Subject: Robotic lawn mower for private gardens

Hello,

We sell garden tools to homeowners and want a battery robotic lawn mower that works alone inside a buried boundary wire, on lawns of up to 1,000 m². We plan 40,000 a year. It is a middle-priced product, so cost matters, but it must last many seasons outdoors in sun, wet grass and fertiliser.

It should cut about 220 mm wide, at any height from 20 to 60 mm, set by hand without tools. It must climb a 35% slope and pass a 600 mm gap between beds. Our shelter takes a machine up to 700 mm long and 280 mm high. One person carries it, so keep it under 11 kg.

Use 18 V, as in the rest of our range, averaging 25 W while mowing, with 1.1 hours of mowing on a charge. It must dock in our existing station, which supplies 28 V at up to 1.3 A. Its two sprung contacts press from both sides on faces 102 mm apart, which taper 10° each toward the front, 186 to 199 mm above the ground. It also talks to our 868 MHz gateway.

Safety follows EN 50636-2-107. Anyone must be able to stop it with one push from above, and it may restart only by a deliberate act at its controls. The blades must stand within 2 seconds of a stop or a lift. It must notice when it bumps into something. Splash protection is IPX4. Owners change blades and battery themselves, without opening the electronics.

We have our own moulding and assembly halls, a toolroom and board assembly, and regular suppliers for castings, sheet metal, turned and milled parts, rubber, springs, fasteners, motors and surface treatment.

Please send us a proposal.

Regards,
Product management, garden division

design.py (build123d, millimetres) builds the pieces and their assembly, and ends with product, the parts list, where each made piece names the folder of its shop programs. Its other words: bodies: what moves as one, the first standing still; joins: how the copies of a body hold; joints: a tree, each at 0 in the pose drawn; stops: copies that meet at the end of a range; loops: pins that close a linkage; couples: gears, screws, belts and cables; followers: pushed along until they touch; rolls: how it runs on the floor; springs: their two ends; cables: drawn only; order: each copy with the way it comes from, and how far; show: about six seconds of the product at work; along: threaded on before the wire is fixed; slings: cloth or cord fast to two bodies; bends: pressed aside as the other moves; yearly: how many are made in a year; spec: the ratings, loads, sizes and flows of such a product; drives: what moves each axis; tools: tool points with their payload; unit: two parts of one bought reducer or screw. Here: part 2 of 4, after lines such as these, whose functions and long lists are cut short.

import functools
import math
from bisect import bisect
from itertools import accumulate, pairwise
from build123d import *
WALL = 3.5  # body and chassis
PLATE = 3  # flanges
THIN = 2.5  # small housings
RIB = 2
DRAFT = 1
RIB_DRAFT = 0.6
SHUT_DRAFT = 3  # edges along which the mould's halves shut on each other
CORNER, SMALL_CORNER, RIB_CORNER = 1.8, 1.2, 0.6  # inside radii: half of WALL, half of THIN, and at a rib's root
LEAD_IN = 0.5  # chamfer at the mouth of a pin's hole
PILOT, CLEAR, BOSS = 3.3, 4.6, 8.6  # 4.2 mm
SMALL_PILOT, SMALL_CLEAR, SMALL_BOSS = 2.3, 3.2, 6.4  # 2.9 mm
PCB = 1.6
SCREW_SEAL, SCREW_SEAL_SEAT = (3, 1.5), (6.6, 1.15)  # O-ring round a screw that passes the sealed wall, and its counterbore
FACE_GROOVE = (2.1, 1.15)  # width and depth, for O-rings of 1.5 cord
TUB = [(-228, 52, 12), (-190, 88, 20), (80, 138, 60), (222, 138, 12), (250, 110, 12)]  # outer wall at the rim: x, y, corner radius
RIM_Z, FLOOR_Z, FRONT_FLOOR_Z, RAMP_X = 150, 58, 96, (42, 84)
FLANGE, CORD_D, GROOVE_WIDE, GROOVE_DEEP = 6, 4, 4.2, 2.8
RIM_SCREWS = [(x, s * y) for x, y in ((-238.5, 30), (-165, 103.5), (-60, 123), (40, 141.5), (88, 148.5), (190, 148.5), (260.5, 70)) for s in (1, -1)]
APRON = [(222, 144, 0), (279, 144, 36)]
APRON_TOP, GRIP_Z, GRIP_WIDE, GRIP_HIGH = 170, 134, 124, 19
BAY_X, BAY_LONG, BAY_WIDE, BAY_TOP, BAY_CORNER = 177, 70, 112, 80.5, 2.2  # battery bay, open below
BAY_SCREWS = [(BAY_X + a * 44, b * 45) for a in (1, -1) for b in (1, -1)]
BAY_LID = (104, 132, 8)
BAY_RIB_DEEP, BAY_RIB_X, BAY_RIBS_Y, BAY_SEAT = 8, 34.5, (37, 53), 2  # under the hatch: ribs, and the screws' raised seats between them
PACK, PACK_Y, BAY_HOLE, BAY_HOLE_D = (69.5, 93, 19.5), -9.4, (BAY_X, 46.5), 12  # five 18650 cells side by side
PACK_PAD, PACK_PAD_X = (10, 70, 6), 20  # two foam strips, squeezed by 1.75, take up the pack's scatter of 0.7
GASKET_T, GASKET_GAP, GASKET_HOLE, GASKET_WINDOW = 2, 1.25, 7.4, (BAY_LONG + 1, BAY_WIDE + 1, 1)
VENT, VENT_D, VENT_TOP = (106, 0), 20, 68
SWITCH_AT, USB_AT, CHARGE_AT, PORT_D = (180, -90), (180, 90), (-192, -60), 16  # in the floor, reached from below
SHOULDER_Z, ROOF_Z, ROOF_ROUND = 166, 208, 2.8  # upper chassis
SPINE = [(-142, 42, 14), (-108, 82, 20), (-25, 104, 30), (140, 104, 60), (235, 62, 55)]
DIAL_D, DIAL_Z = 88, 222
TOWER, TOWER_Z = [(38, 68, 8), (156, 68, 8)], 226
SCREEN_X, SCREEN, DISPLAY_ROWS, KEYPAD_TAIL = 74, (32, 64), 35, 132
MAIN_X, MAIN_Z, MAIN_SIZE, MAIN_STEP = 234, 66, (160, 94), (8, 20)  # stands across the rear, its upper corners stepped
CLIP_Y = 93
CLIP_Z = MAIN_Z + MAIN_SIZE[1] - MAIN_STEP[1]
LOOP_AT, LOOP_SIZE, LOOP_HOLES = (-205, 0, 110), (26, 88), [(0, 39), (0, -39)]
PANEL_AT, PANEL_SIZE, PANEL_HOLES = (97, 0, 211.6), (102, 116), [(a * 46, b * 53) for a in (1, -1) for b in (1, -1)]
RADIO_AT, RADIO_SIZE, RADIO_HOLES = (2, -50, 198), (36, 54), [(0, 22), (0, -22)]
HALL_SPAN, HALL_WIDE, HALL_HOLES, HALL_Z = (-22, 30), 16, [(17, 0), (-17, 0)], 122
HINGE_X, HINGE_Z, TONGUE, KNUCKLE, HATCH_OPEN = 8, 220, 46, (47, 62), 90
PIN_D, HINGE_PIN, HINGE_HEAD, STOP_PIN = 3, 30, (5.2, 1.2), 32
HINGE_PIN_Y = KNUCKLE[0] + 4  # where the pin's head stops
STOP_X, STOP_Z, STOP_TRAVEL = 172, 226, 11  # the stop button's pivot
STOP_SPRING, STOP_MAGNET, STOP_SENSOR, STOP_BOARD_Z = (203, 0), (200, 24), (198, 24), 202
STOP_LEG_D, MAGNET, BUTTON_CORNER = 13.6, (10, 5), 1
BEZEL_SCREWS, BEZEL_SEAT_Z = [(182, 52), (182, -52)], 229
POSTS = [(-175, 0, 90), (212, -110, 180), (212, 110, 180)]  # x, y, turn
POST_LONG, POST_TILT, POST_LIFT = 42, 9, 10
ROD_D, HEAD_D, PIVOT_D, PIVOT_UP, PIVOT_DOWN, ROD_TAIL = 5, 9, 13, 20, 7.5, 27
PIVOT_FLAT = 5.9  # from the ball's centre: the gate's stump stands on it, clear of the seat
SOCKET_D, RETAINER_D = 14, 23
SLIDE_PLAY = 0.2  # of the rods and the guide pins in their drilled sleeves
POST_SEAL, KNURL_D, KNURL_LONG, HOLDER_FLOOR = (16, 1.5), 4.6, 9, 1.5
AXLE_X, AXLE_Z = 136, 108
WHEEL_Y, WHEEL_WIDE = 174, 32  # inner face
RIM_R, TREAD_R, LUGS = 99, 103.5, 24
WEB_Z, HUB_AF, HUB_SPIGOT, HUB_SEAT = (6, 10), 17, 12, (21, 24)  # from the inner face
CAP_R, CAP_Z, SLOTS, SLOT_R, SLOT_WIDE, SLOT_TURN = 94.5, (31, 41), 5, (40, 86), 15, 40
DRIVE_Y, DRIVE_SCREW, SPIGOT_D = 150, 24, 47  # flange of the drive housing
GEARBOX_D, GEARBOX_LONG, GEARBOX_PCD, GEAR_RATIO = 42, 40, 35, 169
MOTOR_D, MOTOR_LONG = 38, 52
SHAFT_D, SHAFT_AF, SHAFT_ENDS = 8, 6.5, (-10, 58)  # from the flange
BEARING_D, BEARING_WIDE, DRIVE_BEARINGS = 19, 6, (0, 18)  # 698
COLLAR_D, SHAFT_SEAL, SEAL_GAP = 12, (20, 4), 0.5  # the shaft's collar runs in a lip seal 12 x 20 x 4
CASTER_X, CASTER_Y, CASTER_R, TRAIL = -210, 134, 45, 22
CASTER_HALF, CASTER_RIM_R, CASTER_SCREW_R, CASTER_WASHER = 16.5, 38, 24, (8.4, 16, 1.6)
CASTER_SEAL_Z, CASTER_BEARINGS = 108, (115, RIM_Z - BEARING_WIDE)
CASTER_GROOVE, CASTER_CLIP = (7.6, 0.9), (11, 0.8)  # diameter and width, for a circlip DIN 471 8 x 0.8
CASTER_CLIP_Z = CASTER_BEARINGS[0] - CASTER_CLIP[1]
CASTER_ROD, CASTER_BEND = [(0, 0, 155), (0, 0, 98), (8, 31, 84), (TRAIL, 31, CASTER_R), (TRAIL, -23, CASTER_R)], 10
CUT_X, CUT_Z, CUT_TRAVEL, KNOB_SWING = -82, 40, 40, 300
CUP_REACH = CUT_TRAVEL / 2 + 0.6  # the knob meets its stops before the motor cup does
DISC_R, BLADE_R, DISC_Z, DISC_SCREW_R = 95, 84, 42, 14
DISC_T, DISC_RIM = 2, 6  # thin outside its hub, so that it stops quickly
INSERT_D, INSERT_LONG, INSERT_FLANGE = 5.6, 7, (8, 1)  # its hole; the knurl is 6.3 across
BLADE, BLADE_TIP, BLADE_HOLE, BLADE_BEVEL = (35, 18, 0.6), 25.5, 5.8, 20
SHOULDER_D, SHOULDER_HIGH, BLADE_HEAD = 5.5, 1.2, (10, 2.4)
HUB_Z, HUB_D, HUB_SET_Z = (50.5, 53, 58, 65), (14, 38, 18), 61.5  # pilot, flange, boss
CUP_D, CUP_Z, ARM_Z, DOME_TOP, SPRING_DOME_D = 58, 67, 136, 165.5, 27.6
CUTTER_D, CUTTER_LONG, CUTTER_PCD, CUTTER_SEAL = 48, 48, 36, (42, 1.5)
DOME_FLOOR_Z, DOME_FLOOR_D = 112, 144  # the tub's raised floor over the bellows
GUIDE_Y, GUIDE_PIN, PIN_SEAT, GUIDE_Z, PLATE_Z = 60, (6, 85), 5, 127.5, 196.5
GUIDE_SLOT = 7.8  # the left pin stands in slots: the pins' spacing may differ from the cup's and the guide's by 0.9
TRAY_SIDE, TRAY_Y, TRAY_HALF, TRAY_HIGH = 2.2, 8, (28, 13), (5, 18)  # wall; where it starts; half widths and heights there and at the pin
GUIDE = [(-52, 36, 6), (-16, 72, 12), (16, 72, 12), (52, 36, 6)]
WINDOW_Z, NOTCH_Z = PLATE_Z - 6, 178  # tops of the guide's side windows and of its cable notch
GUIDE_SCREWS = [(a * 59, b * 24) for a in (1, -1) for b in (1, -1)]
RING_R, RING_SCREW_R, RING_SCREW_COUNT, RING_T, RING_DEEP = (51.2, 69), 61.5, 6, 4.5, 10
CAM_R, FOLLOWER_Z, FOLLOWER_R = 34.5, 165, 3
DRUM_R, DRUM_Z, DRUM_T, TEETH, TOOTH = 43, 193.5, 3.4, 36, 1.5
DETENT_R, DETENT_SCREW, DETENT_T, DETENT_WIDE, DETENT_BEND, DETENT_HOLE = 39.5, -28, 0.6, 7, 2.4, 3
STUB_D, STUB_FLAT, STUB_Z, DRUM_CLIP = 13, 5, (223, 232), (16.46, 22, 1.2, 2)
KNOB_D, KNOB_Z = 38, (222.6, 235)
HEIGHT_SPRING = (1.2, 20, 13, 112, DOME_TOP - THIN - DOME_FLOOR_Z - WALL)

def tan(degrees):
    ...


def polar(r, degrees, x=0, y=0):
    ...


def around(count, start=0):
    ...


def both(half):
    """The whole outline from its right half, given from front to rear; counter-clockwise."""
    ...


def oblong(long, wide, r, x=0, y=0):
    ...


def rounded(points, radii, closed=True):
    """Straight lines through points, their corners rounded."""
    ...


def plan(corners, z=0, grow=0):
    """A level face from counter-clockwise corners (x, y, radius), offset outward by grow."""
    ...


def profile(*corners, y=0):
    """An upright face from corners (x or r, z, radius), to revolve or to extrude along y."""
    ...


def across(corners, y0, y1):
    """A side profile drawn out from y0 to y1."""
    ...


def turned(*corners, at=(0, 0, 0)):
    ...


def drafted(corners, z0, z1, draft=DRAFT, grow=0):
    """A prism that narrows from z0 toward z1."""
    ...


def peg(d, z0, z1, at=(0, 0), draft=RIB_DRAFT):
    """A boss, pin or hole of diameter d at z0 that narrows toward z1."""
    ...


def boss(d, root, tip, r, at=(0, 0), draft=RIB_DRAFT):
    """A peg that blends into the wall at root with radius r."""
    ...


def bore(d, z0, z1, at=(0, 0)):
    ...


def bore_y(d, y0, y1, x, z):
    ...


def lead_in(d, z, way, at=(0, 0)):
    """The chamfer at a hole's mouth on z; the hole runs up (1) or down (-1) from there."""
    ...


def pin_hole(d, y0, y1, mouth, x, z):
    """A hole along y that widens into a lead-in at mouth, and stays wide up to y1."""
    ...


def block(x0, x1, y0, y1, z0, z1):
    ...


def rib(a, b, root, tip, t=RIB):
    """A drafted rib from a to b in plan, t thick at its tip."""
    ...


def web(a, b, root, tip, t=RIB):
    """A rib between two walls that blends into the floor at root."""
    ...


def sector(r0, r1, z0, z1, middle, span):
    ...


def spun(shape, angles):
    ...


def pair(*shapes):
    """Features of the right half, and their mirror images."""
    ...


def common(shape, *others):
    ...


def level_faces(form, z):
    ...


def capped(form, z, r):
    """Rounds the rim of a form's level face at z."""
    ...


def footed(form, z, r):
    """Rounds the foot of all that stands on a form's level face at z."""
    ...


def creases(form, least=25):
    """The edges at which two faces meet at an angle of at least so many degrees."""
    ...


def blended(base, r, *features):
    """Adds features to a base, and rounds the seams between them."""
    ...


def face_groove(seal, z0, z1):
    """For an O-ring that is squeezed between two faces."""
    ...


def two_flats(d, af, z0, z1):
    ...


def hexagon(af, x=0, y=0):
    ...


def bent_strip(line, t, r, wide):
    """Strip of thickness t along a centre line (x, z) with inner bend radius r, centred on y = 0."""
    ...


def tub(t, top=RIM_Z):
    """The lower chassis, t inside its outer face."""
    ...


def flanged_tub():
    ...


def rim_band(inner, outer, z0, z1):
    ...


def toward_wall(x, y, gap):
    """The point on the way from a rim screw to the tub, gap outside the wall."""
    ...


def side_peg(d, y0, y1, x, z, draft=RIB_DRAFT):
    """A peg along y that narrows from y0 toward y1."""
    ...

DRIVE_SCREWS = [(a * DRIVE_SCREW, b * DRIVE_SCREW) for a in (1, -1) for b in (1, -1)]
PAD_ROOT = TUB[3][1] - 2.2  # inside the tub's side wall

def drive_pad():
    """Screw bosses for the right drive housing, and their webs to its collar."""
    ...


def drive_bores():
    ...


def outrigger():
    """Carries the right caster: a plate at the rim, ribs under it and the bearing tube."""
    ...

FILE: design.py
def caster_bore():
    low, high = CASTER_BEARINGS
    r = BEARING_D / 2 - 0.02
    steps = [(0, CASTER_SEAL_Z), (10.4, CASTER_SEAL_Z), (9.98, CASTER_SEAL_Z + 0.5), (9.98, CASTER_SEAL_Z + 5), (r, CASTER_SEAL_Z + 5), (r, low + BEARING_WIDE), (8.55, low + BEARING_WIDE), (8.8, high), (r, high), (r, RIM_Z - 0.4), (r + 0.4, RIM_Z), (0, RIM_Z)]
    return turned(*steps, at=(CASTER_X, CASTER_Y, 0))


def apron():
    """The rear wall with the carrying grip: it hangs from a deck at the rim and stands up behind it."""
    line = both(APRON)
    under, over = drafted(line, RIM_Z - WALL, FLOOR_Z - 1, -0.55, -WALL - 0.6), drafted(line, RIM_Z, APRON_TOP + 1, -DRAFT, -WALL)
    hanging = drafted(line, RIM_Z, FLOOR_Z, 0.55).cut(under.fillet(CORNER, creases(under).filter_by_position(Axis.Z, FLOOR_Z, RIM_Z)))
    standing = drafted(line, RIM_Z, APRON_TOP, DRAFT).cut(capped(over, RIM_Z, CORNER), across([(200, RIM_Z), (240, RIM_Z), (252, APRON_TOP + 1), (200, APRON_TOP + 1)], -160, 160))
    corner = across([(104, FLOOR_Z - 1), (150, FLOOR_Z - 1), (150, FLOOR_Z + 34)], -300, 0).rotate(Axis.Z, 90)
    return hanging.fuse(standing).cut(*pair(corner))


def grip(reach=0):
    opening = oblong(GRIP_HIGH, GRIP_WIDE, GRIP_HIGH / 2 - 0.5, -GRIP_Z)
    return drafted(opening, APRON[1][0] - 5, APRON[1][0] + 2 + reach, -DRAFT).rotate(Axis.Y, 90)


def at_cutter(points):
    return [(CUT_X + x, y) for x, y in points]


def clip_column(t):
    """A hollow column for the main board's clip."""
    at, top = (MAIN_X + PCB / 2, CLIP_Y), CLIP_Z - 14 - t
    return peg(16 - 2 * t, FLOOR_Z - 1, top, at, DRAFT) if t else boss(15.9, FLOOR_Z + WALL, top, SMALL_CORNER, at, DRAFT)


RING_SCREWS = [polar(RING_SCREW_R, a) for a in around(RING_SCREW_COUNT)]
PACK_STOP = PACK_Y + PACK[1] / 2 + 1.2
CABLE_CLIPS = [(-120, 88), (-20, 102), (-120, -88), (-20, -102), (33, 0)]


@functools.cache
def make_lower_chassis():
    floor, front, raised = FLOOR_Z + WALL, FRONT_FLOOR_Z + WALL, DOME_FLOOR_Z + WALL
    guides, loop_holes = at_cutter([(0, GUIDE_Y), (0, -GUIDE_Y)]), [(LOOP_AT[0] + x, y) for x, y in LOOP_HOLES]
    clip = (MAIN_X + PCB / 2, CLIP_Y)
    with BuildPart() as chassis:
        add(blended(flanged_tub(), 1, *pair(side_peg(SPIGOT_D + 9, PAD_ROOT, DRIVE_Y, AXLE_X, AXLE_Z))))  # with the drives' collars
        # Screw lugs, outriggers, apron and drive pads
        add([peg(BOSS + 0.3, RIM_Z, RIM_Z - 14, p) for p in RIM_SCREWS] + [rib(p, toward_wall(*p, -1.2), RIM_Z - 1, RIM_Z - 13) for p in RIM_SCREWS])
        add([*pair(*outrigger(), *drive_pad()), apron()])
        add(tub(WALL, RIM_Z + 5), mode=Mode.SUBTRACT)
        add([rim_band(-1, GROOVE_WIDE - 1, RIM_Z - GROOVE_DEEP, RIM_Z), *pair(caster_bore(), *drive_bores()), grip()], mode=Mode.SUBTRACT)
        # Bosses for the height unit, the bellows ring, the loop board and the battery hatch
        bosses = [(p, raised, GUIDE_Z) for p in at_cutter(GUIDE_SCREWS)] + [(p, raised, raised + 9) for p in at_cutter(RING_SCREWS)] + [(p, floor, floor + 11) for p in BAY_SCREWS]
        add([boss(BOSS + 0.3, z0, z1, RIB_CORNER, p) for p, z0, z1 in bosses] + [peg(SMALL_BOSS + 0.3, front - 1, LOOP_AT[2], p) for p in loop_holes])
        add([peg(11, raised - 1, raised + PIN_SEAT, p) for p in guides] + [rib(polar(4.5, a, *p), polar(8.5, a, *p), raised - 1, raised + 3, 1.6) for p in guides for a in around(4, 45)])
        # Columns, foot slots and backing ribs for the main board
        add(pair(clip_column(0), peg(BOSS + 0.3, CLIP_Z - 15, CLIP_Z, clip)))
        for y in (28, 66):
            add(pair(rib((MAIN_X - 4.2, y), (MAIN_X - 0.2, y), floor - 1, MAIN_Z + 3), rib((MAIN_X - 4, y), (MAIN_X + 5, y), floor - 1, MAIN_Z)))
            add(pair(drafted(oblong(11, 1.7, 0, MAIN_X + PCB + 5.6, y), MAIN_Z + 3, floor - 1, -RIB_DRAFT)))
        # Cross ribs, motor cradles and cable clips
        add([web((x, -134), (x, 134), floor, FLOOR_Z + 22).cut(*pair(across([(112, FLOOR_Z - 4), (140, FLOOR_Z - 4), (140, FLOOR_Z + 24)], -300, 0).rotate(Axis.Z, 90))) for x in (88, 123)])
        add(pair(*(rib((AXLE_X - 14, y), (AXLE_X + 12, y), floor - 1, AXLE_Z - MOTOR_D / 2 - 0.4) for y in (72, 104))))
        add([rib((x - 4, y + s * 4), (x + 4, y + s * 4), front - 1, front + 12, 1.6) for x, y in CABLE_CLIPS for s in (1, -1)])
        add([boss(VENT_D + 8.3, floor, VENT_TOP, SMALL_CORNER, VENT), *(rib((BAY_X + s * 10, PACK_STOP), (BAY_X + s * 28, PACK_STOP), BAY_TOP + 1, BAY_TOP - 12) for s in (1, -1))])
        holes = [bore(PILOT, RIM_Z - 14, RIM_Z, p) for p in RIM_SCREWS] + [bore(PILOT, raised, GUIDE_Z, p) for p in at_cutter(GUIDE_SCREWS)]
        holes += [bore(PILOT, DOME_FLOOR_Z, raised + 7, p) for p in at_cutter(RING_SCREWS)] + [bore(PILOT, FLOOR_Z, floor + 9, p) for p in BAY_SCREWS]
        holes += [bore(SMALL_PILOT, front, LOOP_AT[2], p) for p in loop_holes]
        holes += [cut for p in guides for cut in (bore(GUIDE_PIN[0] - 0.05, raised, raised + PIN_SEAT, p), lead_in(GUIDE_PIN[0] - 0.05, raised + PIN_SEAT, -1, p))]
        holes += pair(clip_column(THIN), bore(PILOT, CLIP_Z - 14, CLIP_Z, clip))
        holes += [bore(CUP_D + 6, DOME_FLOOR_Z, raised, (CUT_X, 0)), bore(BAY_HOLE_D, BAY_TOP, BAY_TOP + WALL, BAY_HOLE), bore(PORT_D, FLOOR_Z, floor, USB_AT), bore(PORT_D, FRONT_FLOOR_Z, front, CHARGE_AT)]
        holes += [bore(VENT_D, FLOOR_Z, floor, VENT), peg(VENT_D + 3, floor, VENT_TOP, VENT, -DRAFT), drafted(oblong(19.2, 13, 0, *SWITCH_AT), FLOOR_Z, floor, 0)]
        add(holes, mode=Mode.SUBTRACT)
    return chassis.part


def knuckle():
    """Carries the right pin of the hatch's hinge."""
    side = [(HINGE_X - 6.4, ROOF_Z - 1), (HINGE_X + 6.4, ROOF_Z - 1), (HINGE_X + 6, HINGE_Z + 6, 5.8), (HINGE_X - 6, HINGE_Z + 6, 5.8)]
    return common(across(side, 40, 70), drafted(oblong(30, KNUCKLE[1] - KNUCKLE[0], 0, HINGE_X, sum(KNUCKLE) / 2), ROOF_Z - 1, HINGE_Z + 7))


def knuckle_pocket():
    """It is cored from the side, so that the pin's hole doesn't pass the roof."""
    low, high = ROOF_Z + 1, HINGE_Z + 3.3
    return drafted(oblong(6.8, high - low, 3, HINGE_X, -(low + high) / 2), HINGE_PIN_Y, KNUCKLE[1] + 1, -DRAFT).rotate(Axis.X, -90)


def hood(t, bottom=RIM_Z):
    """The upper chassis, t inside its outer face."""
    edge = CORNER if t else ROOF_ROUND
    shoulder = capped(drafted(both(TUB), bottom, SHOULDER_Z - t, DRAFT, -WALL - 0.3 - t), SHOULDER_Z - t, CORNER + WALL - t)
    spine = capped(drafted(both(SPINE), ROOF_Z - t, SHOULDER_Z - 6, -1.5, -t), ROOF_Z - t, edge)
    dial = capped(peg(DIAL_D - 2 * t, DIAL_Z - t, ROOF_Z - 6, (CUT_X, 0), -2), DIAL_Z - t, edge)
    tower = capped(drafted(both(TOWER), TOWER_Z - t, ROOF_Z - 6, -1.5, -t), TOWER_Z - t, edge)
    pedestals = [peg(13 - 1.6 * t, BEZEL_SEAT_Z - t, ROOF_Z - 6, p, -DRAFT) for p in BEZEL_SCREWS]
    form = shoulder.fuse(spine, dial, tower, *pedestals).solid()
    return footed(footed(form, SHOULDER_Z - t, CORNER + t), ROOF_Z - t, CORNER + t)


def post_place(k, z=SHOULDER_Z):
    x, y, turn = POSTS[k]
    return Location((x, y, z), (0, 0, turn))


def board_holes(at, holes):
    return [(at[0] + x, at[1] + y) for x, y in holes]


POST_SCREWS = [polar(x, turn, px, py) for px, py, turn in POSTS for x, _ in HALL_HOLES]
STOP_BOARD_SCREWS = [(STOP_SENSOR[0], STOP_SENSOR[1] + x) for x, _ in HALL_HOLES]


@functools.cache
def make_upper_chassis():
    seat = PIVOT_D / 2 + 0.1
    hanging = [(p, TOWER_Z - 1.5, PANEL_AT[2]) for p in board_holes(PANEL_AT, PANEL_HOLES)]
    hanging += [(p, ROOF_Z - 1.5, RADIO_AT[2]) for p in board_holes(RADIO_AT, RADIO_HOLES)]
    ear = [(STOP_X - 6, ROOF_Z - 1), (STOP_X + 7, ROOF_Z - 1), (STOP_X + 4, STOP_Z + 4, 3.8), (STOP_X - 4, STOP_Z + 4, 3.8)]
    seal_d, seal_deep = SCREW_SEAL_SEAT
    with BuildPart() as chassis:
        add(footed(hood(0).fuse(drafted(both(TUB), RIM_Z, RIM_Z + WALL, 2, FLANGE)).solid(), RIM_Z + WALL, CORNER))
        add([peg(11, RIM_Z, RIM_Z + WALL, p, 2) for p in RIM_SCREWS])
        add(hood(WALL, RIM_Z - 1), mode=Mode.SUBTRACT)
        add(rim_band(-2 * WALL - 0.3, -WALL - 0.35, RIM_Z - 3, RIM_Z))  # lip that locates it in the tub
        # Seats of the posts, with bosses for their retainers and sensor boards
        add([turned((0, -6), (8.6, -6), (9.6, -2), (0, -2), at=(x, y, SHOULDER_Z)) for x, y, _ in POSTS])
        add([peg(SMALL_BOSS + 0.6, SHOULDER_Z - 1, HALL_Z, p) for p in POST_SCREWS] + [peg(SMALL_BOSS + 0.3, z0, z1, p) for p, z0, z1 in hanging])
        # The stop sensor lies close under the roof, so its bosses go on above it
        add([peg(SMALL_BOSS + 0.1, ROOF_Z - 1.5, z, p) for p in STOP_BOARD_SCREWS for z in (STOP_BOARD_Z, STOP_BOARD_Z + 10.5)])
        # Sleeve for the height drum's shaft, ears and spring peg of the stop button, the hatch's knuckles and its stop
        add([peg(24, DIAL_Z - 1, DIAL_Z - 10, (CUT_X, 0), 8), peg(6.6, ROOF_Z - 1, ROOF_Z + 6, STOP_SPRING)])
        add(pair(common(across(ear, 10, 20), drafted(oblong(40, 3.4, 0, STOP_X, 14.5), ROOF_Z - 1, STOP_Z + 5))))
        add([*pair(knuckle()), rib((HINGE_X + THIN / 2 + 0.03, -29), (HINGE_X + THIN / 2 + 0.03, 29), ROOF_Z - 1, ROOF_Z + 3, THIN)])
        holes = [bore(CLEAR, RIM_Z, RIM_Z + WALL, p) for p in RIM_SCREWS] + [bore(SMALL_PILOT, z1, z0, p) for p, z0, z1 in hanging]
        holes += [bore(SMALL_PILOT, z0, z0 + 18.5, p) for p in POST_SCREWS for z0 in (HALL_Z, SHOULDER_Z - 18.5)] + [bore(SMALL_PILOT, STOP_BOARD_Z, STOP_BOARD_Z + 8.5, p) for p in STOP_BOARD_SCREWS]
        holes += [shape for x, y, _ in POSTS for shape in (Solid.make_sphere(seat).moved(Location((x, y, SHOULDER_Z))), bore(10.2, SHOULDER_Z - 7, SHOULDER_Z - 2, (x, y)))]
        holes += [*pair(knuckle_pocket()), *(bore(seal_d, BEZEL_SEAT_Z - seal_deep, BEZEL_SEAT_Z, p) for p in BEZEL_SCREWS)]
        holes += [bore(SMALL_CLEAR, BEZEL_SEAT_Z - WALL, BEZEL_SEAT_Z, p) for p in BEZEL_SCREWS] + [peg(3.4, ROOF_Z + 6, ROOF_Z, STOP_SPRING)]
        holes += [peg(16.6, DIAL_Z - 10, DIAL_Z, (CUT_X, 0)), bore(19.3, DIAL_Z - 2.6, DIAL_Z, (CUT_X, 0))]
        holes += [drafted(oblong(*SCREEN, 2, SCREEN_X), TOWER_Z - WALL, TOWER_Z, 0), drafted(oblong(3, 16, 1, KEYPAD_TAIL), TOWER_Z - WALL, TOWER_Z, 0)]
        holes += [*pair(pin_hole(PIN_D - 0.06, KNUCKLE[0] - 1, HINGE_PIN_Y + 1, HINGE_PIN_Y, HINGE_X, HINGE_Z)), bore_y(PIN_D - 0.06, -20, 20, STOP_X, STOP_Z)]
        # Ticks of the height dial
        holes += [t.moved(Location((CUT_X, 0, 0))) for t in spun(block(31, 40, -0.8, 0.8, DIAL_Z - 0.6, DIAL_Z), [180 + KNOB_SWING * (k / 5 - 0.5) for k in range(6)])]
        add(holes, mode=Mode.SUBTRACT)
    return chassis.part


def make_sealing_cord():
    """Round foam cord, laid in the rim's groove."""
    line = plan(both(TUB), 0, GROOVE_WIDE / 2 - 1).outer_wire()
    with BuildPart() as cord:
        add(Solid.sweep(Face(Wire.make_circle(CORD_D / 2, Plane(line @ 0, z_dir=line % 0))), line))
    return cord.part


def make_battery_hatch():
    """A rim and ribs keep it flat on its gasket between the screws. z = 0 is its upper face."""
    screws, (long, wide, r) = [(x - BAY_X, y) for x, y in BAY_SCREWS], BAY_LID
    bottom = -WALL - BAY_RIB_DEEP
    with BuildPart() as hatch:
        with BuildSketch():
            RectangleRounded(long, wide, r)
        extrude(amount=bottom, taper=DRAFT)
        with BuildSketch(Plane.XY.offset(bottom)):
            RectangleRounded(long - 2 * THIN, wide - 2 * THIN, r - THIN)
            with Locations((BAY_RIB_X, 0), (-BAY_RIB_X, 0)):
                Rectangle(RIB, wide, mode=Mode.SUBTRACT)
            with Locations(*((0, s * y) for y in BAY_RIBS_Y for s in (1, -1))):
                Rectangle(long, RIB, mode=Mode.SUBTRACT)
        extrude(amount=BAY_RIB_DEEP, taper=RIB_DRAFT, mode=Mode.SUBTRACT)
        fillet(creases(hatch.part).filter_by_position(Axis.Z, bottom + 1, -1), RIB_CORNER)
        add([peg(BOSS, -WALL, -WALL - BAY_SEAT, p) for p in screws])
        with BuildSketch(), Locations(*screws):
            Circle(3.5)  # stops that set the gasket's squeeze
        extrude(amount=GASKET_GAP)
        add([rib((s * (PACK_PAD_X + dx), PACK_Y - 42), (s * (PACK_PAD_X + dx), PACK_Y + 42), -1, 2.5) for s in (1, -1) for dx in (-8, 8)])  # beside the pads, clear of the pack
        with Locations(*screws):
            Cylinder(CLEAR / 2, 20, mode=Mode.SUBTRACT)
    return hatch.part


def make_battery_gasket():
    long, wide, r = BAY_LID
    with BuildPart() as gasket:
        with BuildSketch():
            RectangleRounded(long, wide, r)
            RectangleRounded(*GASKET_WINDOW, mode=Mode.SUBTRACT)
            with Locations(*((x - BAY_X, y) for x, y in BAY_SCREWS)):
                Circle(GASKET_HOLE / 2, mode=Mode.SUBTRACT)
        extrude(amount=GASKET_T)
    return gasket.part


def vent_hook_sides():
    return drafted(oblong(2 * VENT_D, 5.6, 0), -1, WALL + 3, SHUT_DRAFT)


def make_vent_cap():
    """A perforated cap under the floor; two hooks go up through the vent. z = 0 is its upper face."""
    r = VENT_D / 2 - 0.1
    hook = [(r - 1.5, -1), (r, -1), (r, WALL + 0.1), (r + 0.45, WALL + 0.1), (r + 0.45, WALL + 0.7), (r - 0.6, WALL + 3), (r - 1.3, WALL + 3)]
    with BuildPart() as cap:
        with BuildSketch():
            Circle(15)
        extrude(amount=-2, taper=1.5)
        with BuildSketch(), Locations((0, 0), *(polar(4.8, a) for a in around(6, 30))):
            RegularPolygon(1.7, 6, major_radius=False)
        extrude(amount=-2, mode=Mode.SUBTRACT)
        add(common(turned(*hook), vent_hook_sides()))
        add(spun(sector(r, r + 2.2, -2, 0, 0, 36), (0, 180)), mode=Mode.SUBTRACT)
    return cap.part


def make_board_clip():
    """Screwed on a column; its jaws straddle the main board's stepped corner, which lies toward -y."""
    with BuildPart() as clip:
        with BuildSketch(), Locations((0, -7)):
            RectangleRounded(11, 25, 4)
        extrude(amount=THIN, taper=2)
        add([rib((s * (PCB / 2 + 1.15), -18), (s * (PCB / 2 + 1.15), -10), 1, -3) for s in (1, -1)])
        Cylinder(CLEAR / 2, 20, mode=Mode.SUBTRACT)
    return clip.part


def make_service_plug():
    """Seals the USB socket. z = 0 is the face that meets the socket."""
    with BuildPart() as plug:
        revolve(profile((0, -2), (9, -2, 0.8), (9, 0), (6.15, 0), (6.15, 4), (5.4, 5), (4.1, 5), (3.9, 0), (0, 0)), Axis.Z)
        with BuildSketch(), Locations((11, 0)):
            RectangleRounded(10, 7, 2)  # pull tab
        extrude(amount=-1.5)
    return plug.part


# ---------------------------------------------------------------- Body posts; z = 0 is the pivot


ROD_GROOVES, CLIP_T = (PIVOT_UP, -PIVOT_DOWN - 0.75), 0.7
ROD_END = [(r, z - ROD_TAIL) for r, z in ((0, 0), (KNURL_D / 2 - 0.4, 0), (KNURL_D / 2, 0.7), (KNURL_D / 2, KNURL_LONG), (ROD_D / 2, KNURL_LONG + 0.5))]


def make_post_rod():
    """A ball stud with a knurled tail, and two grooves for DIN 6799 clips of size 4."""
    with BuildPart() as rod:
        revolve(profile(*ROD_END, (ROD_D / 2, POST_LONG), (0, POST_LONG)), Axis.Z)
        with Locations((0, 0, POST_LONG)):
            Sphere(HEAD_D / 2)
        for z in ROD_GROOVES:
            revolve(profile((2, z), (3, z), (3, z + 0.75), (2, z + 0.75)), Axis.Z, mode=Mode.SUBTRACT)
    return rod.part


def make_post_pivot():
    """A sleeve with a ball; the rod slides in it."""
    with BuildPart() as pivot:
        revolve(profile((0, -PIVOT_DOWN), (3.7, -PIVOT_DOWN), (3.85, 0), (4.2, 0), (4, PIVOT_UP), (0, PIVOT_UP)), Axis.Z)
        Sphere(PIVOT_D / 2)
        add(across([(PIVOT_FLAT, 0), (PIVOT_FLAT - 0.1, -3.4), (PIVOT_D, -3.4), (PIVOT_D, 3.4), (PIVOT_FLAT - 0.1, 3.4)], -4, 4), mode=Mode.SUBTRACT)
        add(bore(ROD_D + SLIDE_PLAY, -PIVOT_DOWN, PIVOT_UP), mode=Mode.SUBTRACT)
    return pivot.part


def make_post_retainer():
    with BuildPart() as retainer:
        with BuildSketch():
            Circle(RETAINER_D / 2)
            SlotCenterToCenter(2 * HALL_HOLES[0][0], 9)
        extrude(amount=THIN)
        revolve(profile((0, 1), (8.6, 1), (8.45, 7.5), (0, 7.5)), Axis.Z)
        Sphere(PIVOT_D / 2 + 0.1, mode=Mode.SUBTRACT)
        revolve(profile((0, 3), (5.4, 3), (5.4, 3.8), (6.3, 7.5), (0, 7.5)), Axis.Z, mode=Mode.SUBTRACT)
        add(face_groove(POST_SEAL, 0, FACE_GROOVE[1]), mode=Mode.SUBTRACT)
        with Locations(*HALL_HOLES):
            Cylinder(SMALL_CLEAR / 2, 20, mode=Mode.SUBTRACT)
    return retainer.part


def make_post_boot():
    """A rubber cone, stretched over the retainer and the pivot: it seals the ball joint and stands the post upright."""
    with BuildPart() as boot:
        revolve(profile((8.1, THIN), (11, THIN), (10.8, 9.5, 3), (6.6, 15.5, 2), (6.4, PIVOT_UP - 1), (3.75, PIVOT_UP - 1), (3.85, 14.5), (8, 8.5)), Axis.Z)
    return boot.part


GAITER_T, GAITER_LINE = 0.9, [(6.6, 16.5), (6.6, 21.2), (11, 23.2), (5.4, 26), (11, 28.8), (2.8, 31.2), (2.8, 34.3)]


def make_post_gaiter():
    """Stretched over the boot and the rod, it seals the rod's slide; its folds give the lift."""
    with BuildPart() as gaiter:
        with BuildSketch(Plane.XZ):
            with BuildLine():
                FilletPolyline(*GAITER_LINE, radius=GAITER_T)
            trace(line_width=GAITER_T)
        revolve(axis=Axis.Z)
    return gaiter.part


def make_post_socket():
    """A rubber grommet that snaps over the rod's ball; the body stands on its flange. z = 0 is the ball's centre."""
    r, half = SOCKET_D / 2, WALL / 2
    with BuildPart() as socket:
        revolve(profile((0, 6.8), (4.5, 6.8, 2), (r - 0.6, 5.4), (r + 0.8, half + 1.4), (r + 0.8, half), (r, half), (r, -half), (r + 3, -half), (r + 3, -half - 2.5, 1), (6.5, -6), (5.2, -6), (3.4, -3.2), (3.4, 0), (0, 0)), Axis.Z)
        Sphere(HEAD_D / 2 + 0.03, mode=Mode.SUBTRACT)
    return socket.part


def make_magnet_holder():
    """Pressed on the rod's knurl, which ends at z = 0; its hub ends the lift."""
    top, pocket, grip = ROD_TAIL - PIVOT_DOWN - POST_LIFT, MAGNET[0] / 2 + 0.06, KNURL_D / 2 - 0.045
    mouth = -HOLDER_FLOOR - MAGNET[1]
    with BuildPart() as holder:
        revolve(profile((0, -HOLDER_FLOOR), (pocket, -HOLDER_FLOOR), (pocket + 0.05, mouth + 0.3), (pocket + 0.3, mouth), (6.7, mouth), (6.8, 0), (6.8, HOLDER_FLOOR), (4.1, HOLDER_FLOOR), (4.1, THIN), (3.9, top), (2.7, top), (2.6, KNURL_LONG), (grip, KNURL_LONG - 0.6), (grip, 0), (0, 0)), Axis.Z)
    return holder.part


# ---------------------------------------------------------------- Wheel drives; z points outward along the axle


def make_drive_housing():
    """z = 0 is the face that meets the tub and the gearbox. A bearing goes in from each end, and the lip seal into the mouth."""
    (low, high), seat, mouth = DRIVE_BEARINGS, BEARING_D / 2 - 0.02, SHAFT_SEAL[0] / 2 - 0.02
    step = high + BEARING_WIDE
    end = step + SEAL_GAP + SHAFT_SEAL[1]
    bores = [(0, 0), (seat + 0.4, 0), (seat, 0.4), (seat, low + BEARING_WIDE), (8.5, low + BEARING_WIDE), (8.7, high), (seat, high), (seat, step + 0.2), (seat + 0.2, step + SEAL_GAP), (mouth - 0.04, step + SEAL_GAP), (mouth, end - 0.6), (mouth + 0.3, end), (0, end)]
    with BuildPart() as housing:
        with BuildSketch():
            RectangleRounded(2 * DRIVE_SCREW + 12, 2 * DRIVE_SCREW + 12, 6)
        extrude(amount=PLATE, taper=1.5)
        revolve(profile((GEARBOX_D / 2 + 0.05, 0), (GEARBOX_D / 2 + 0.2, -8), (SPIGOT_D / 2 - 0.7, -8), (SPIGOT_D / 2 - 0.1, -7), (SPIGOT_D / 2, 0, SMALL_CORNER), (SPIGOT_D / 2 + 1.5, 0), (SPIGOT_D / 2 + 1.5, 1), (GEARBOX_D / 2 + 0.05, 1)), Axis.Z)
        add(boss(26, PLATE, end, SMALL_CORNER))
        gusset = common(across([(11, 1), (27, 1), (27, 4), (13.4, step), (11, step)], -3, 3), rib((0, 0), (30, 0), 1, step))
        add(spun(gusset, around(4, 45)))
        revolve(profile(*bores), Axis.Z, mode=Mode.SUBTRACT)
        with Locations(*DRIVE_SCREWS):
            Cylinder(CLEAR / 2, 8, mode=Mode.SUBTRACT)
        with PolarLocations(GEARBOX_PCD / 2, 4):
            Cylinder(1.7, 8, mode=Mode.SUBTRACT)
            Cylinder(SCREW_SEAL_SEAT[0] / 2, 2 * SCREW_SEAL_SEAT[1], mode=Mode.SUBTRACT)
    return housing.part


WHEEL_SEAT = WHEEL_Y - DRIVE_Y  # the wheel's inner face, from the flange
SHAFT_GROOVE, SHAFT_COLLAR = DRIVE_BEARINGS[0] - 0.8, (DRIVE_BEARINGS[1] + BEARING_WIDE, WHEEL_SEAT + WEB_Z[0])
SHAFT_FLATS = ((SHAFT_ENDS[0], -2.5), (SHAFT_COLLAR[1], WHEEL_SEAT + HUB_SEAT[1] - 1))
SHAFT_THREAD, THREAD_RELIEF = 6, (4.6, 2)

def make_wheel_shaft():
    """Two flats at each end carry the torque. The collar and a DIN 6799 clip of size 6 locate it in its bearings.

    The M6 nut, at 5 N m, clamps the hub against 48 mm2 of the collar with 90 MPa.
    """
    (start, end), r, shoulder = SHAFT_ENDS, SHAFT_D / 2, SHAFT_FLATS[1][1]
    neck, relief = THREAD_RELIEF[0] / 2, shoulder + THREAD_RELIEF[1]
    (inner, outer), big = SHAFT_COLLAR, COLLAR_D / 2
    collar = [(r, inner), (big - 0.5, inner), (big, inner + 0.5), (big, outer - 0.5), (big - 0.5, outer), (r, outer)]
    with BuildPart() as shaft:
        revolve(profile((0, start), (r - 0.5, start), (r, start + 0.5), *collar, (r, shoulder - 0.5), (r - 0.5, shoulder), (neck, shoulder), (neck, relief), (3, relief), (3, end - 0.7), (2.3, end), (0, end)), Axis.Z)
        revolve(profile((3, SHAFT_GROOVE), (5, SHAFT_GROOVE), (5, SHAFT_GROOVE + 0.8), (3, SHAFT_GROOVE + 0.8)), Axis.Z, mode=Mode.SUBTRACT)
        add(pair(*(block(-5, 5, SHAFT_AF / 2, 5, z0, z1) for z0, z1 in SHAFT_FLATS)), mode=Mode.SUBTRACT)
    return shaft.part


def make_wheel_hub():
    """A sintered hexagon on the shaft's flats; its spigot takes the nut's load off the plastic."""
    with BuildPart() as hub:
        with BuildSketch():
            RegularPolygon(HUB_AF / 2, 6, major_radius=False)
        extrude(amount=HUB_SEAT[0] - WEB_Z[0])
        with BuildSketch():
            Circle(HUB_SPIGOT / 2)
        extrude(amount=HUB_SEAT[1] - WEB_Z[0])
        add(two_flats(SHAFT_D + 0.1, SHAFT_AF + 0.1, 0, 20), mode=Mode.SUBTRACT)
    return hub.part


HOOK_R = SLOT_R[0] + 0.9  # outer face of the wheel cap's hooks


def make_drive_wheel():
    """z = 0 is its inner face."""
    (web0, web1), mid = WEB_Z, WHEEL_WIDE / 2
    spoke = common(across([(10, web1 - 1), (RIM_R - 2, web1 - 1), (RIM_R - 2, CAP_Z[0]), (74, CAP_Z[0]), (10, HUB_SEAT[0])], -3, 3), rib((0, 0), (110, 0), web0, CAP_Z[0], 2.2))
    with BuildPart() as wheel:
        revolve(profile((0, web0), (RIM_R - 3.5, web0, 1.5), (RIM_R - 3.35, 0), (RIM_R - 0.2, 0), (RIM_R, mid), (RIM_R - 0.2, WHEEL_WIDE), (RIM_R - 3.2, WHEEL_WIDE), (RIM_R - 3.5, web1, 1.5), (0, web1)), Axis.Z)
        add([drafted(hexagon(HUB_AF + 7), web1 - 1, HUB_SEAT[1]), *spun(spoke, around(2 * SLOTS, 90 / SLOTS))])
        revolve(profile((59, web1 - 1), (61.3, web1 - 1), (61.15, web1 + 10), (59.15, web1 + 10)), Axis.Z)
        add([drafted(hexagon(HUB_AF + 0.05), HUB_SEAT[0], web0, -0.5), bore(HUB_SPIGOT + 0.2, 0, WHEEL_WIDE)], mode=Mode.SUBTRACT)
        add(spun(block(HOOK_R - 3.2, HOOK_R + 0.35, -4, 4, web0, web1), around(SLOTS)), mode=Mode.SUBTRACT)
    return wheel.part


def make_tyre():
    """Moulded over the wheel, with two staggered rows of lugs."""
    mid = WHEEL_WIDE / 2
    flank = [(TREAD_R - 1, -3.6), (AXLE_Z - 0.03, -2.4), (AXLE_Z - 0.03, 2.4), (TREAD_R - 1, 3.6)]
    with BuildPart() as tyre:
        revolve(profile((RIM_R - 0.2, 0), (TREAD_R - 0.5, 0, 1), (TREAD_R, mid), (TREAD_R - 0.5, WHEEL_WIDE, 1), (RIM_R - 0.2, WHEEL_WIDE), (RIM_R, mid)), Axis.Z)
        for end, start in ((1.2, 0), (WHEEL_WIDE - 1.2, 180 / LUGS)):
            add(spun(drafted(flank, mid, end), around(LUGS, start + 90 - SLOT_TURN)))
    return tyre.part


def cap_dish(dz):
    rim, top = CAP_Z[0] + THIN + dz, CAP_Z[1] + dz
    return turned((0, 20), (CAP_R + 5, 20), (CAP_R + 5, rim - 1), (48, top, 260), (0, top))


def cap_slot(grow):
    return oblong(SLOT_R[1] - SLOT_R[0] + 2 * grow, SLOT_WIDE + 2 * grow, SLOT_WIDE / 2 - 1.5 + grow, sum(SLOT_R) / 2)


def cap_hook_sides():
    return drafted(oblong(120, 5.6, 0), WEB_Z[0] - 3.1, CAP_Z[1], -SHUT_DRAFT)


def make_wheel_cap():
    """A shallow dish with five rimmed slots; a hook at each slot reaches through the wheel."""
    catch, lean = WEB_Z[0] - 0.1, 0.35
    hook = [(HOOK_R - 2.2 - lean, CAP_Z[1] - 1), (HOOK_R - 1.7, catch - 3), (HOOK_R - 0.4, catch - 3), (HOOK_R + 1, catch - 0.7), (HOOK_R + 1, catch), (HOOK_R + lean - 0.05, catch), (HOOK_R - 0.05, CAP_Z[1] - 1)]
    with BuildPart() as cap:
        add(common(cap_dish(0), peg(2 * CAP_R, CAP_Z[0], 50, draft=1.5)))
        add([common(cap_dish(1.4), rim) for rim in spun(drafted(cap_slot(2.4), CAP_Z[0], 45, 2), around(SLOTS))])
        add(common(cap_dish(-THIN), peg(2 * CAP_R - 5, 25, 50, draft=2)), mode=Mode.SUBTRACT)
        add(spun(drafted(cap_slot(0), 25, 50, -DRAFT), around(SLOTS)), mode=Mode.SUBTRACT)
        add(spun(common(across(hook, -6, 6), cap_hook_sides()), around(SLOTS)))
    return cap.part


# ---------------------------------------------------------------- Casters


def make_caster_spindle():
    """One bent rod is swivel spindle and axle; the lower bearing stands on a circlip in its groove. z = 0 is the floor."""
    path = rounded(CASTER_ROD, [CASTER_BEND] * len(CASTER_ROD), closed=False)
    groove_d, groove_wide = CASTER_GROOVE
    with BuildPart() as spindle:
        add(Solid.sweep(Face(Wire.make_circle(SHAFT_D / 2, Plane(path @ 0, z_dir=path % 0))), path))
        chamfer([e for f in spindle.faces().filter_by(GeomType.PLANE) for e in f.edges()], 0.5)
        with BuildSketch(Plane.XY.offset(CASTER_CLIP_Z)):
            Circle(SHAFT_D)
            Circle(groove_d / 2, mode=Mode.SUBTRACT)
        extrude(amount=groove_wide, mode=Mode.SUBTRACT)
    return spindle.part


def make_caster_half():
    """Two are screwed face to face at z = 0, a quarter turn apart."""
    r, side = CASTER_RIM_R, CASTER_HALF - THIN
    bosses, wells = [polar(CASTER_SCREW_R, a) for a in (0, 180)], [polar(CASTER_SCREW_R, a) for a in (90, 270)]
    with BuildPart() as half:
        revolve(profile((4.3, 0), (6.5, 0), (6.7, side, 1), (r - 2.7, side, 1), (r - 2.5, 0), (r - 0.15, 0), (r, side), (r + 3, side), (r + 2.9, CASTER_HALF, 1), (7.5, CASTER_HALF), (6.8, CASTER_HALF + 1), (4.12, CASTER_HALF + 1)), Axis.Z)
        add([peg(SMALL_BOSS + 0.3, side + 1, 0, p) for p in bosses] + [peg(11.6, side + 1, 0, p) for p in wells])
        add(spun(rib((5.5, 0), (r - 1.5, 0), side + 1, 2, 1.6), around(4, 45)))
        add([peg(SMALL_PILOT + 0.05, 0, side, p) for p in bosses] + [peg(7.4, CASTER_HALF, THIN, p, DRAFT) for p in wells] + [bore(SMALL_CLEAR, 0, THIN, p) for p in wells], mode=Mode.SUBTRACT)
    return half.part


def make_caster_tyre():
    half = CASTER_HALF - THIN
    with BuildPart() as tyre:
        with BuildSketch(Plane.XZ):
            with BuildLine():
                crown_line = ThreePointArc((CASTER_R - 3, -half), (CASTER_R, 0), (CASTER_R - 3, half))
                Polyline(crown_line @ 1, (CASTER_RIM_R - 0.15, half), (CASTER_RIM_R - 0.3, 0), (CASTER_RIM_R - 0.15, -half), crown_line @ 0)
            make_face()
        revolve(axis=Axis.Z)
    return tyre.part


# ---------------------------------------------------------------- Cutter and height unit; on the cutter's axis, z from the floor

BLADE_SEAT = CUT_Z + SHOULDER_HIGH
BLADE_OUTLINE = [(BLADE_TIP - BLADE[0], -4, 1), (BLADE_TIP - BLADE[0] + 7, -BLADE[1] / 2, 1), (BLADE_TIP, -BLADE[1] / 2, 0.5), (BLADE_TIP, BLADE[1] / 2, 0.5), (BLADE_TIP - BLADE[0] + 7, BLADE[1] / 2, 1), (BLADE_TIP - BLADE[0], 4, 1)]


def make_blade():
    """z = 0 is its underside, the origin its pivot. Both long edges cut, since the disc runs both ways."""
    half, t = BLADE[1] / 2, BLADE[2]
    bevel = across([(half, 0), (half + 1, t + 1), (half - (t + 1) / tan(BLADE_BEVEL), t + 1)], -40, 20).rotate(Axis.Z, 90)
    with BuildPart() as blade:
        extrude(plan(BLADE_OUTLINE), t, dir=(0, 0, 1))
        Cylinder(BLADE_HOLE / 2, 4, mode=Mode.SUBTRACT)
        add(pair(bevel), mode=Mode.SUBTRACT)
    return blade.part


BLADE_THREAD, BLADE_RELIEF, BLADE_SOCKET = 6, (3.1, 1.1), (3, 2)


def make_blade_screw():
    """An M4 shoulder screw, head down; the blade lies on z = 0."""
    (head, high), top = BLADE_HEAD, SHOULDER_HIGH + BLADE_THREAD
    neck, start = BLADE_RELIEF[0] / 2, SHOULDER_HIGH + BLADE_RELIEF[1]
    with BuildPart() as screw:
        revolve(profile((0, -high), (head / 2 - 1, -high), (head / 2, -high + 1), (head / 2, 0), (SHOULDER_D / 2, 0), (SHOULDER_D / 2, SHOULDER_HIGH), (neck, SHOULDER_HIGH), (neck, start), (2, start), (2, top), (0, top)), Axis.Z)
        extrude(plan(hexagon(BLADE_SOCKET[0]), -high), BLADE_SOCKET[1], dir=(0, 0, 1), mode=Mode.SUBTRACT)
    return screw.part


def make_blade_disc():
    z, seat = DISC_Z, HUB_Z[1]
    spoke = common(across([(26, seat - 1), (26, seat - 2.5), (50, z + 1), (DISC_R - 1.5, z + 1), (DISC_R - 1.5, z + DISC_RIM - 1.5), (60, z + 7)], -3, 3), rib((0, 0), (100, 0), z, seat, 1.5))
    top = BLADE_SEAT + INSERT_LONG
    with BuildPart() as disc:
        revolve(profile((0, seat - PLATE), (25, seat - PLATE, 4), (49, z, 8), (DISC_R, z, 2.5), (DISC_R + 0.1, z + DISC_RIM), (DISC_R - 1.7, z + DISC_RIM), (DISC_R - 1.9, z + DISC_T, 1), (49.5, z + DISC_T, 5), (25.5, seat, 6), (0, seat)), Axis.Z)
        add(blended(disc.part.solid(), RIB_CORNER, *spun(spoke, around(6, 30))), mode=Mode.REPLACE)
        add(spun(turned((0, BLADE_SEAT), (5.2, BLADE_SEAT), (5.5, z, 1), (6.9, z), (6.9, z + DISC_T), (5.8, z + DISC_T, 1), (5.6, top), (0, top), at=(BLADE_R, 0, 0)), around(3)))
        add(spun(bore(INSERT_D, BLADE_SEAT, top, (BLADE_R, 0)), around(3)), mode=Mode.SUBTRACT)
        add([bore(HUB_D[0] + 0.15, z, seat), *spun(bore(4.4, z, seat, (DISC_SCREW_R, 0)), around(3))], mode=Mode.SUBTRACT)
    return disc.part


def make_disc_hub():
    """Pilot, flange with three M4 holes, and boss with an M4 set screw on the motor shaft's flat. z = 0 is the pilot's end."""
    (pilot, flange, boss), (_, z1, z2, z3) = (d / 2 for d in HUB_D), (z - HUB_Z[0] for z in HUB_Z)
    r = SHAFT_D / 2
    with BuildPart() as hub:
        revolve(profile((r, 0), (pilot - 0.5, 0), (pilot, 0.5), (pilot, z1), (flange - 0.5, z1), (flange, z1 + 0.5), (flange, z2), (boss, z2), (boss, z3), (r, z3)), Axis.Z)
        add(spun(bore(4, z1, z2, (DISC_SCREW_R, 0)), around(3)), mode=Mode.SUBTRACT)
        add(bore_y(4, 0, boss + 1, 0, HUB_SET_Z - HUB_Z[0]).rotate(Axis.Z, 90), mode=Mode.SUBTRACT)
    return hub.part


GUIDE_PIN_Z = (DOME_FLOOR_Z + WALL, DOME_FLOOR_Z + WALL + GUIDE_PIN[1])  # pressed into the tub; the guide slips over their tips
SLEEVE_Z = (GUIDE_PIN_Z[0] + PIN_SEAT + CUP_REACH, GUIDE_PIN_Z[1] - PIN_SEAT - CUP_REACH)


def cup_form(t, rim=ARM_Z + PLATE):
    """The cup, t inside its outer face; it is open above."""
    return capped(peg(CUP_D - 2 * t, CUP_Z + t, rim + t, draft=-RIB_DRAFT), CUP_Z + t, SMALL_CORNER)


def spring_dome(t):
    return capped(peg(SPRING_DOME_D - 2 * t, DOME_TOP - t, ARM_Z - t, (0, GUIDE_Y), -DRAFT), DOME_TOP - t, SMALL_CORNER + THIN - t)


def guide_slot():
    """In the left sleeve: it bears at its waist, and opens toward both ends."""
    slot = oblong(GUIDE_PIN[0] + SLIDE_PLAY, GUIDE_SLOT, GUIDE_PIN[0] / 2, 0, -GUIDE_Y)
    mouth = drafted(slot, SLEEVE_Z[0], SLEEVE_Z[0] + LEAD_IN, 45, LEAD_IN + 0.1)
    return [mouth, *(drafted(slot, sum(SLEEVE_Z) / 2, z, -RIB_DRAFT) for z in SLEEVE_Z)]


def arm_tray():
    """The right arm, and the pocket that leaves its floor and sides."""
    floor, (low, high), (root, tip) = ARM_Z + PLATE, (ARM_Z + h for h in TRAY_HIGH), TRAY_HALF
    corners = [(-root, TRAY_Y), (root, TRAY_Y), (tip, GUIDE_Y), (-tip, GUIDE_Y)]
    slope = across([(TRAY_Y, low), (GUIDE_Y, high), (TRAY_Y, high + 1)], -CUP_D, CUP_D).rotate(Axis.Z, 90)
    pocket = drafted(corners, high, floor, RIB_DRAFT, -TRAY_SIDE).cut(cup_form(0, high), spring_dome(0)).solid()
    pocket = pocket.fillet(SMALL_CORNER, creases(pocket).filter_by_position(Axis.Z, floor + 1, high - 1))
    return drafted(corners, ARM_Z, high).cut(slope), capped(pocket, floor, RIB_CORNER)


def make_motor_cup():
    """Carries the cutter motor, slides on two greased pins, and is pushed up against the drum's ramp by two springs."""
    top, r = ARM_Z + PLATE, FOLLOWER_R
    follower = across([(-r - 0.4, top - 1), (r + 0.4, top - 1), (r, FOLLOWER_Z + r, r - 0.05), (-r, FOLLOWER_Z + r, r - 0.05)], CAM_R - 3, CAM_R + 3)
    tray, pocket = arm_tray()
    with BuildPart() as cup:
        add([cup_form(0), *pair(spring_dome(0)), tray])
        with BuildSketch(Plane.XY.offset(ARM_Z)):
            Rectangle(20, 2 * GUIDE_Y)
        extrude(amount=PLATE)
        under, over = (creases(cup.part).filter_by(GeomType.CIRCLE).filter_by_position(Axis.Z, z - 0.1, z + 0.1) for z in (ARM_Z, top))
        fillet([*(edge for edge in under if edge.radius > CUP_D / 2), *(edge for edge in over if edge.radius < CUP_D / 3)], SMALL_CORNER)  # the arms' roots
        add(pocket, mode=Mode.SUBTRACT)
        post = common(follower, rib((-10, CAM_R), (10, CAM_R), top - 1, FOLLOWER_Z + r + 1, 2.8)).solid()
        stay = rib((0, -CAM_R - 4), (0, 12 - GUIDE_Y), top - 1, top + 12)
        add(blended(cup.part.solid(), RIB_CORNER, post, stay), mode=Mode.REPLACE)
        add([cup_form(THIN, ARM_Z + TRAY_HIGH[1]), *pair(spring_dome(THIN))], mode=Mode.SUBTRACT)
        add(pair(*(boss(12, root, z, CORNER, (0, GUIDE_Y), DRAFT) for root, z in zip((DOME_TOP - THIN, DOME_TOP), SLEEVE_Z))))
        add([bore(GUIDE_PIN[0] + SLIDE_PLAY, *SLEEVE_Z, (0, GUIDE_Y)), lead_in(GUIDE_PIN[0] + SLIDE_PLAY, SLEEVE_Z[0], 1, (0, GUIDE_Y))], mode=Mode.SUBTRACT)
        add([*guide_slot(), bore(16.2, CUP_Z, CUP_Z + THIN)], mode=Mode.SUBTRACT)
        add(face_groove(CUTTER_SEAL, CUP_Z + THIN - FACE_GROOVE[1], CUP_Z + THIN), mode=Mode.SUBTRACT)
        add(spun(bore(3.4, CUP_Z, CUP_Z + THIN, (CUTTER_PCD / 2, 0)), around(3)), mode=Mode.SUBTRACT)
    return cup.part


def ramp(angle):
    """Height of the drum's ramp at an angle; the follower stands at 90."""
    slope = math.atan(CUT_TRAVEL / math.radians(KNOB_SWING) / (CAM_R - 1.4))
    return FOLLOWER_Z + FOLLOWER_R / math.cos(slope) + (angle - 90) * CUT_TRAVEL / KNOB_SWING


def stub(grow, z0, z1):
    """The D-shaped end of the drum's shaft."""
    return common(peg(STUB_D + 2 * grow, z0, z1, draft=DRAFT), drafted(oblong(20, 20, 0, STUB_FLAT + grow - 10), z0, z1))


def make_height_drum():
    """A toothed disc with a helical ramp below and the knob's shaft above."""
    under, angles = DRUM_Z - DRUM_T, [90 - KNOB_SWING / 2 - 10 + k * (KNOB_SWING + 15) / 32 for k in range(33)]
    sections = []
    for a in angles:
        thin = 1.75 - (under + 1 - ramp(a)) * tan(0.55)
        sections.append(profile((CAM_R - thin, ramp(a)), (CAM_R + thin, ramp(a)), (CAM_R + 1.75, under + 1), (CAM_R - 1.75, under + 1)).rotate(Axis.Z, a))
    tooth = across([(-2.6, DRUM_Z - 0.1), (2.6, DRUM_Z - 0.1), (0.2, DRUM_Z + TOOTH - 0.1), (-0.2, DRUM_Z + TOOTH - 0.1)], DRUM_R - 6, DRUM_R - 0.2)
    with BuildPart() as drum:
        loft(sections)
        add(across([(3, ramp(angles[0]) - 2), (-1, ramp(angles[0]) - 2), (-0.1, under + 2), (3, under + 2)], 25, 45).rotate(Axis.Z, angles[0] - 90), mode=Mode.SUBTRACT)
        revolve(profile((0, under), (DRUM_R, under), (DRUM_R, DRUM_Z), (8.3, DRUM_Z, SMALL_CORNER), (8, STUB_Z[0] - 0.8), (7.3, STUB_Z[0]), (0, STUB_Z[0])), Axis.Z)
        fillet([edge for wire in level_faces(drum.part, under)[0].inner_wires() for edge in wire.edges() if edge.length > CAM_R], SMALL_CORNER)
        add([stub(0, *STUB_Z), sector(22, 28, DRUM_Z - 1, DRUM_Z + 2.5, 180, 10), *spun(tooth, around(TEETH, 180 / TEETH))])
        revolve(profile((0, under), (5.6, under), (5.3, STUB_Z[0] - 3, SMALL_CORNER), (3.2, STUB_Z[0] - 2), (3, STUB_Z[1] - 2, SMALL_CORNER), (0, STUB_Z[1] - 2)), Axis.Z, mode=Mode.SUBTRACT)
    return drum.part


def guide_form(t, bottom=GUIDE_Z):
    top = PLATE_Z + PLATE - t * PLATE / THIN
    return capped(drafted(both(GUIDE), top, bottom, -DRAFT, -t), top, SMALL_CORNER + THIN - t)


def guide_openings():
    """The open sides for the spring domes, and the notch for the cutter's cable."""
    sides = across([(-33.5, GUIDE_Z - 1), (33.5, GUIDE_Z - 1), (30, WINDOW_Z, 4), (-30, WINDOW_Z, 4)], -90, 90)
    return [sides, across([(-11, GUIDE_Z - 1), (11, GUIDE_Z - 1), (8, NOTCH_Z, 6), (-8, NOTCH_Z, 6)], -60, -40).rotate(Axis.Z, 90)]


def make_height_guide():
    top, pins, screw = PLATE_Z + PLATE, [(0, GUIDE_Y), (0, -GUIDE_Y)], (-DETENT_R, -DETENT_SCREW)
    mouth, pin_end, seat = SLEEVE_Z[1] + CUP_REACH, GUIDE_PIN_Z[1] + 0.1, GUIDE_PIN[0] + 0.1
    slot = oblong(seat, GUIDE_SLOT, seat / 2 - 0.1, *pins[1])
    with BuildPart() as guide:
        add(guide_form(0))
        add([drafted(oblong(15, 17, 3, x - math.copysign(0.8, x), y), GUIDE_Z, GUIDE_Z + PLATE, RIB_DRAFT) for x, y in GUIDE_SCREWS])
        add([guide_form(THIN, GUIDE_Z - 1), *guide_openings()], mode=Mode.SUBTRACT)
        # Pin bosses, thrust ring, the drum's stops, and the detent's boss and cheeks
        add([part for p in pins for part in (peg(12, top - 1, mouth, p), boss(12, top, pin_end + 2, SMALL_CORNER, p))])
        add([boss(23, PLATE_Z, DRUM_Z, SMALL_CORNER), boss(SMALL_BOSS + 0.3, PLATE_Z, top - 11, SMALL_CORNER, screw)])
        add([sector(22, 28, PLATE_Z - 2.5, top - 1, s * (180 - KNOB_SWING / 2 - 5 - 3), 6) for s in (1, -1)])
        add([rib((x, screw[1] - 8), (x, screw[1] - 4), top - 1, top + 1.5, 1.5) for x in (-DETENT_R + s * (DETENT_WIDE / 2 + 0.9) for s in (1, -1))])
        # The right pin's hole places the guide, and the left pin's slot keeps it from turning
        holes = [bore(seat, mouth, pin_end, pins[0]), lead_in(seat, mouth, 1, pins[0]), drafted(slot, mouth, pin_end, 0), drafted(slot, mouth, mouth + LEAD_IN, 45, LEAD_IN)]
        holes += [bore(CLEAR, GUIDE_Z, GUIDE_Z + PLATE, p) for p in GUIDE_SCREWS]
        holes += [turned((0, DRUM_Z), (9.4, DRUM_Z), (8.45, DRUM_Z + 1), (8.39, top), (0, top)), bore(SMALL_PILOT, top - 11, top, screw), drafted(oblong(DETENT_WIDE + 3, 24, 1.5, -DETENT_R, 3), PLATE_Z, top, 0)]
        add(holes, mode=Mode.SUBTRACT)
    return guide.part


# The detent's centre line: along the plate, down into the teeth and up again. It lies so that the springs' back-drive,
# 0.2 N m at most, digs it in: with the friction it then holds 0.6 N m. Its first bend is made DETENT_FREE degrees steeper.
DETENT_DROP, DETENT_SLOPE, DETENT_FREE = 7.5, 50, 8
DETENT_LINE = [(DETENT_SCREW - 5, DETENT_T / 2), (-DETENT_DROP / tan(DETENT_SLOPE), DETENT_T / 2), (0, DETENT_T / 2 - DETENT_DROP), (5 / tan(DETENT_SLOPE), DETENT_T / 2 - DETENT_DROP + 5)]


def make_detent_spring():
    """A leaf along x with its nose at x = 0; z = 0 is the underside of its foot."""
    with BuildPart() as leaf:
        add(bent_strip(DETENT_LINE, DETENT_T, DETENT_BEND, DETENT_WIDE))
        with Locations((DETENT_SCREW, 0)):
            Cylinder(DETENT_HOLE / 2, 4, mode=Mode.SUBTRACT)
    return leaf.part


def make_height_knob():
    """A round knob with a pointer toward -x."""
    (z0, z1), r = KNOB_Z, KNOB_D / 2
    pointer = [(-r - 13, -2.2, 1.5), (-6, -8, 0), (-6, 8, 0), (-r - 13, 2.2, 1.5)]
    with BuildPart() as knob:
        revolve(profile((0, z0), (r, z0), (r - 0.6, z1 - 0.6, 3), (0, z1)), Axis.Z)
        add(drafted(pointer, z0, z1 - 3, 3))
        add([capped(peg(2 * r - 4.4, z0, STUB_Z[1], draft=4), STUB_Z[1], SMALL_CORNER), drafted([(-r - 9, -0.8), (-10, -4.6), (-10, 4.6), (-r - 9, 0.8)], z0, z1 - 5.2, 2)], mode=Mode.SUBTRACT)
        add(boss(STUB_D + 5.6, STUB_Z[1], STUB_Z[0] + 0.3, SMALL_CORNER))
        add(stub(-0.048, STUB_Z[0], STUB_Z[1]), mode=Mode.SUBTRACT)
    return knob.part


BELLOWS_FLANGE, BELLOWS_T, BELLOWS_NECK = (56, 2), 1.1, (CUP_D / 2 - 0.1, 2, 8)  # neck: radius, wall, height
BELLOWS_BEAD = (53.6, 1.6, 0.6)  # radius, width, height: it alone is squeezed, by 23% of the flange and bead, with about 1.5 N a mm
BELLOWS_LINE = [(46, DOME_FLOOR_Z - 1), (46, 106.5), (33, 101), (49, 95), (33, 88.5), (46, 82.5), (29.9, 77.5), (29.9, CUP_Z + 7)]


def make_bellows():
    """Closes the gap between the tub and the motor cup."""
    (flange, thick), (neck, wall, high), mouth = BELLOWS_FLANGE, BELLOWS_NECK, BELLOWS_LINE[0][0] - BELLOWS_T / 2
    with BuildPart() as bellows:
        with BuildSketch(Plane.XZ):
            with BuildLine():
                FilletPolyline(*BELLOWS_LINE, radius=BELLOWS_T)
            trace(line_width=BELLOWS_T)
            with Locations((mouth, DOME_FLOOR_Z - thick)):
                Rectangle(flange - mouth, thick, align=Align.MIN)
            with Locations((BELLOWS_BEAD[0], DOME_FLOOR_Z)):
                Ellipse(BELLOWS_BEAD[1] / 2, BELLOWS_BEAD[2])
            with Locations((neck, CUP_Z + 1)):
                Rectangle(wall, high, align=Align.MIN)
        revolve(axis=Axis.Z)
    return bellows.part


def make_bellows_ring():
    """A stiff channel that presses the bellows' bead on the tub; it bows 0.03 between its screws. z = 0 is the face that meets the tub."""
    (flange, gap), (inner, outer) = BELLOWS_FLANGE, RING_R
    channel = [(inner + 0.15, -RING_DEEP), (inner + 2.4, -RING_DEEP), (inner + 2.6, -RING_T, 1), (outer - 2.6, -RING_T, 0.6), (outer - 2.4, -RING_DEEP), (outer - 0.2, -RING_DEEP)]
    with BuildPart() as ring:
        revolve(profile(*channel, (outer, 0), (flange + 1.2, 0), (flange + 1.1, -gap), (inner, -gap)), Axis.Z)
        with Locations(*RING_SCREWS):
            Cylinder(CLEAR / 2, 10, mode=Mode.SUBTRACT)
    return ring.part


def coil_spring(wire, outer, coils, free, fitted):
    with BuildPart() as spring:
        with BuildSketch():
            Circle(outer / 2)
            Circle(outer / 2 - wire, mode=Mode.SUBTRACT)
        extrude(amount=fitted)
    return spring.part


def make_height_spring():
    return coil_spring(*HEIGHT_SPRING)
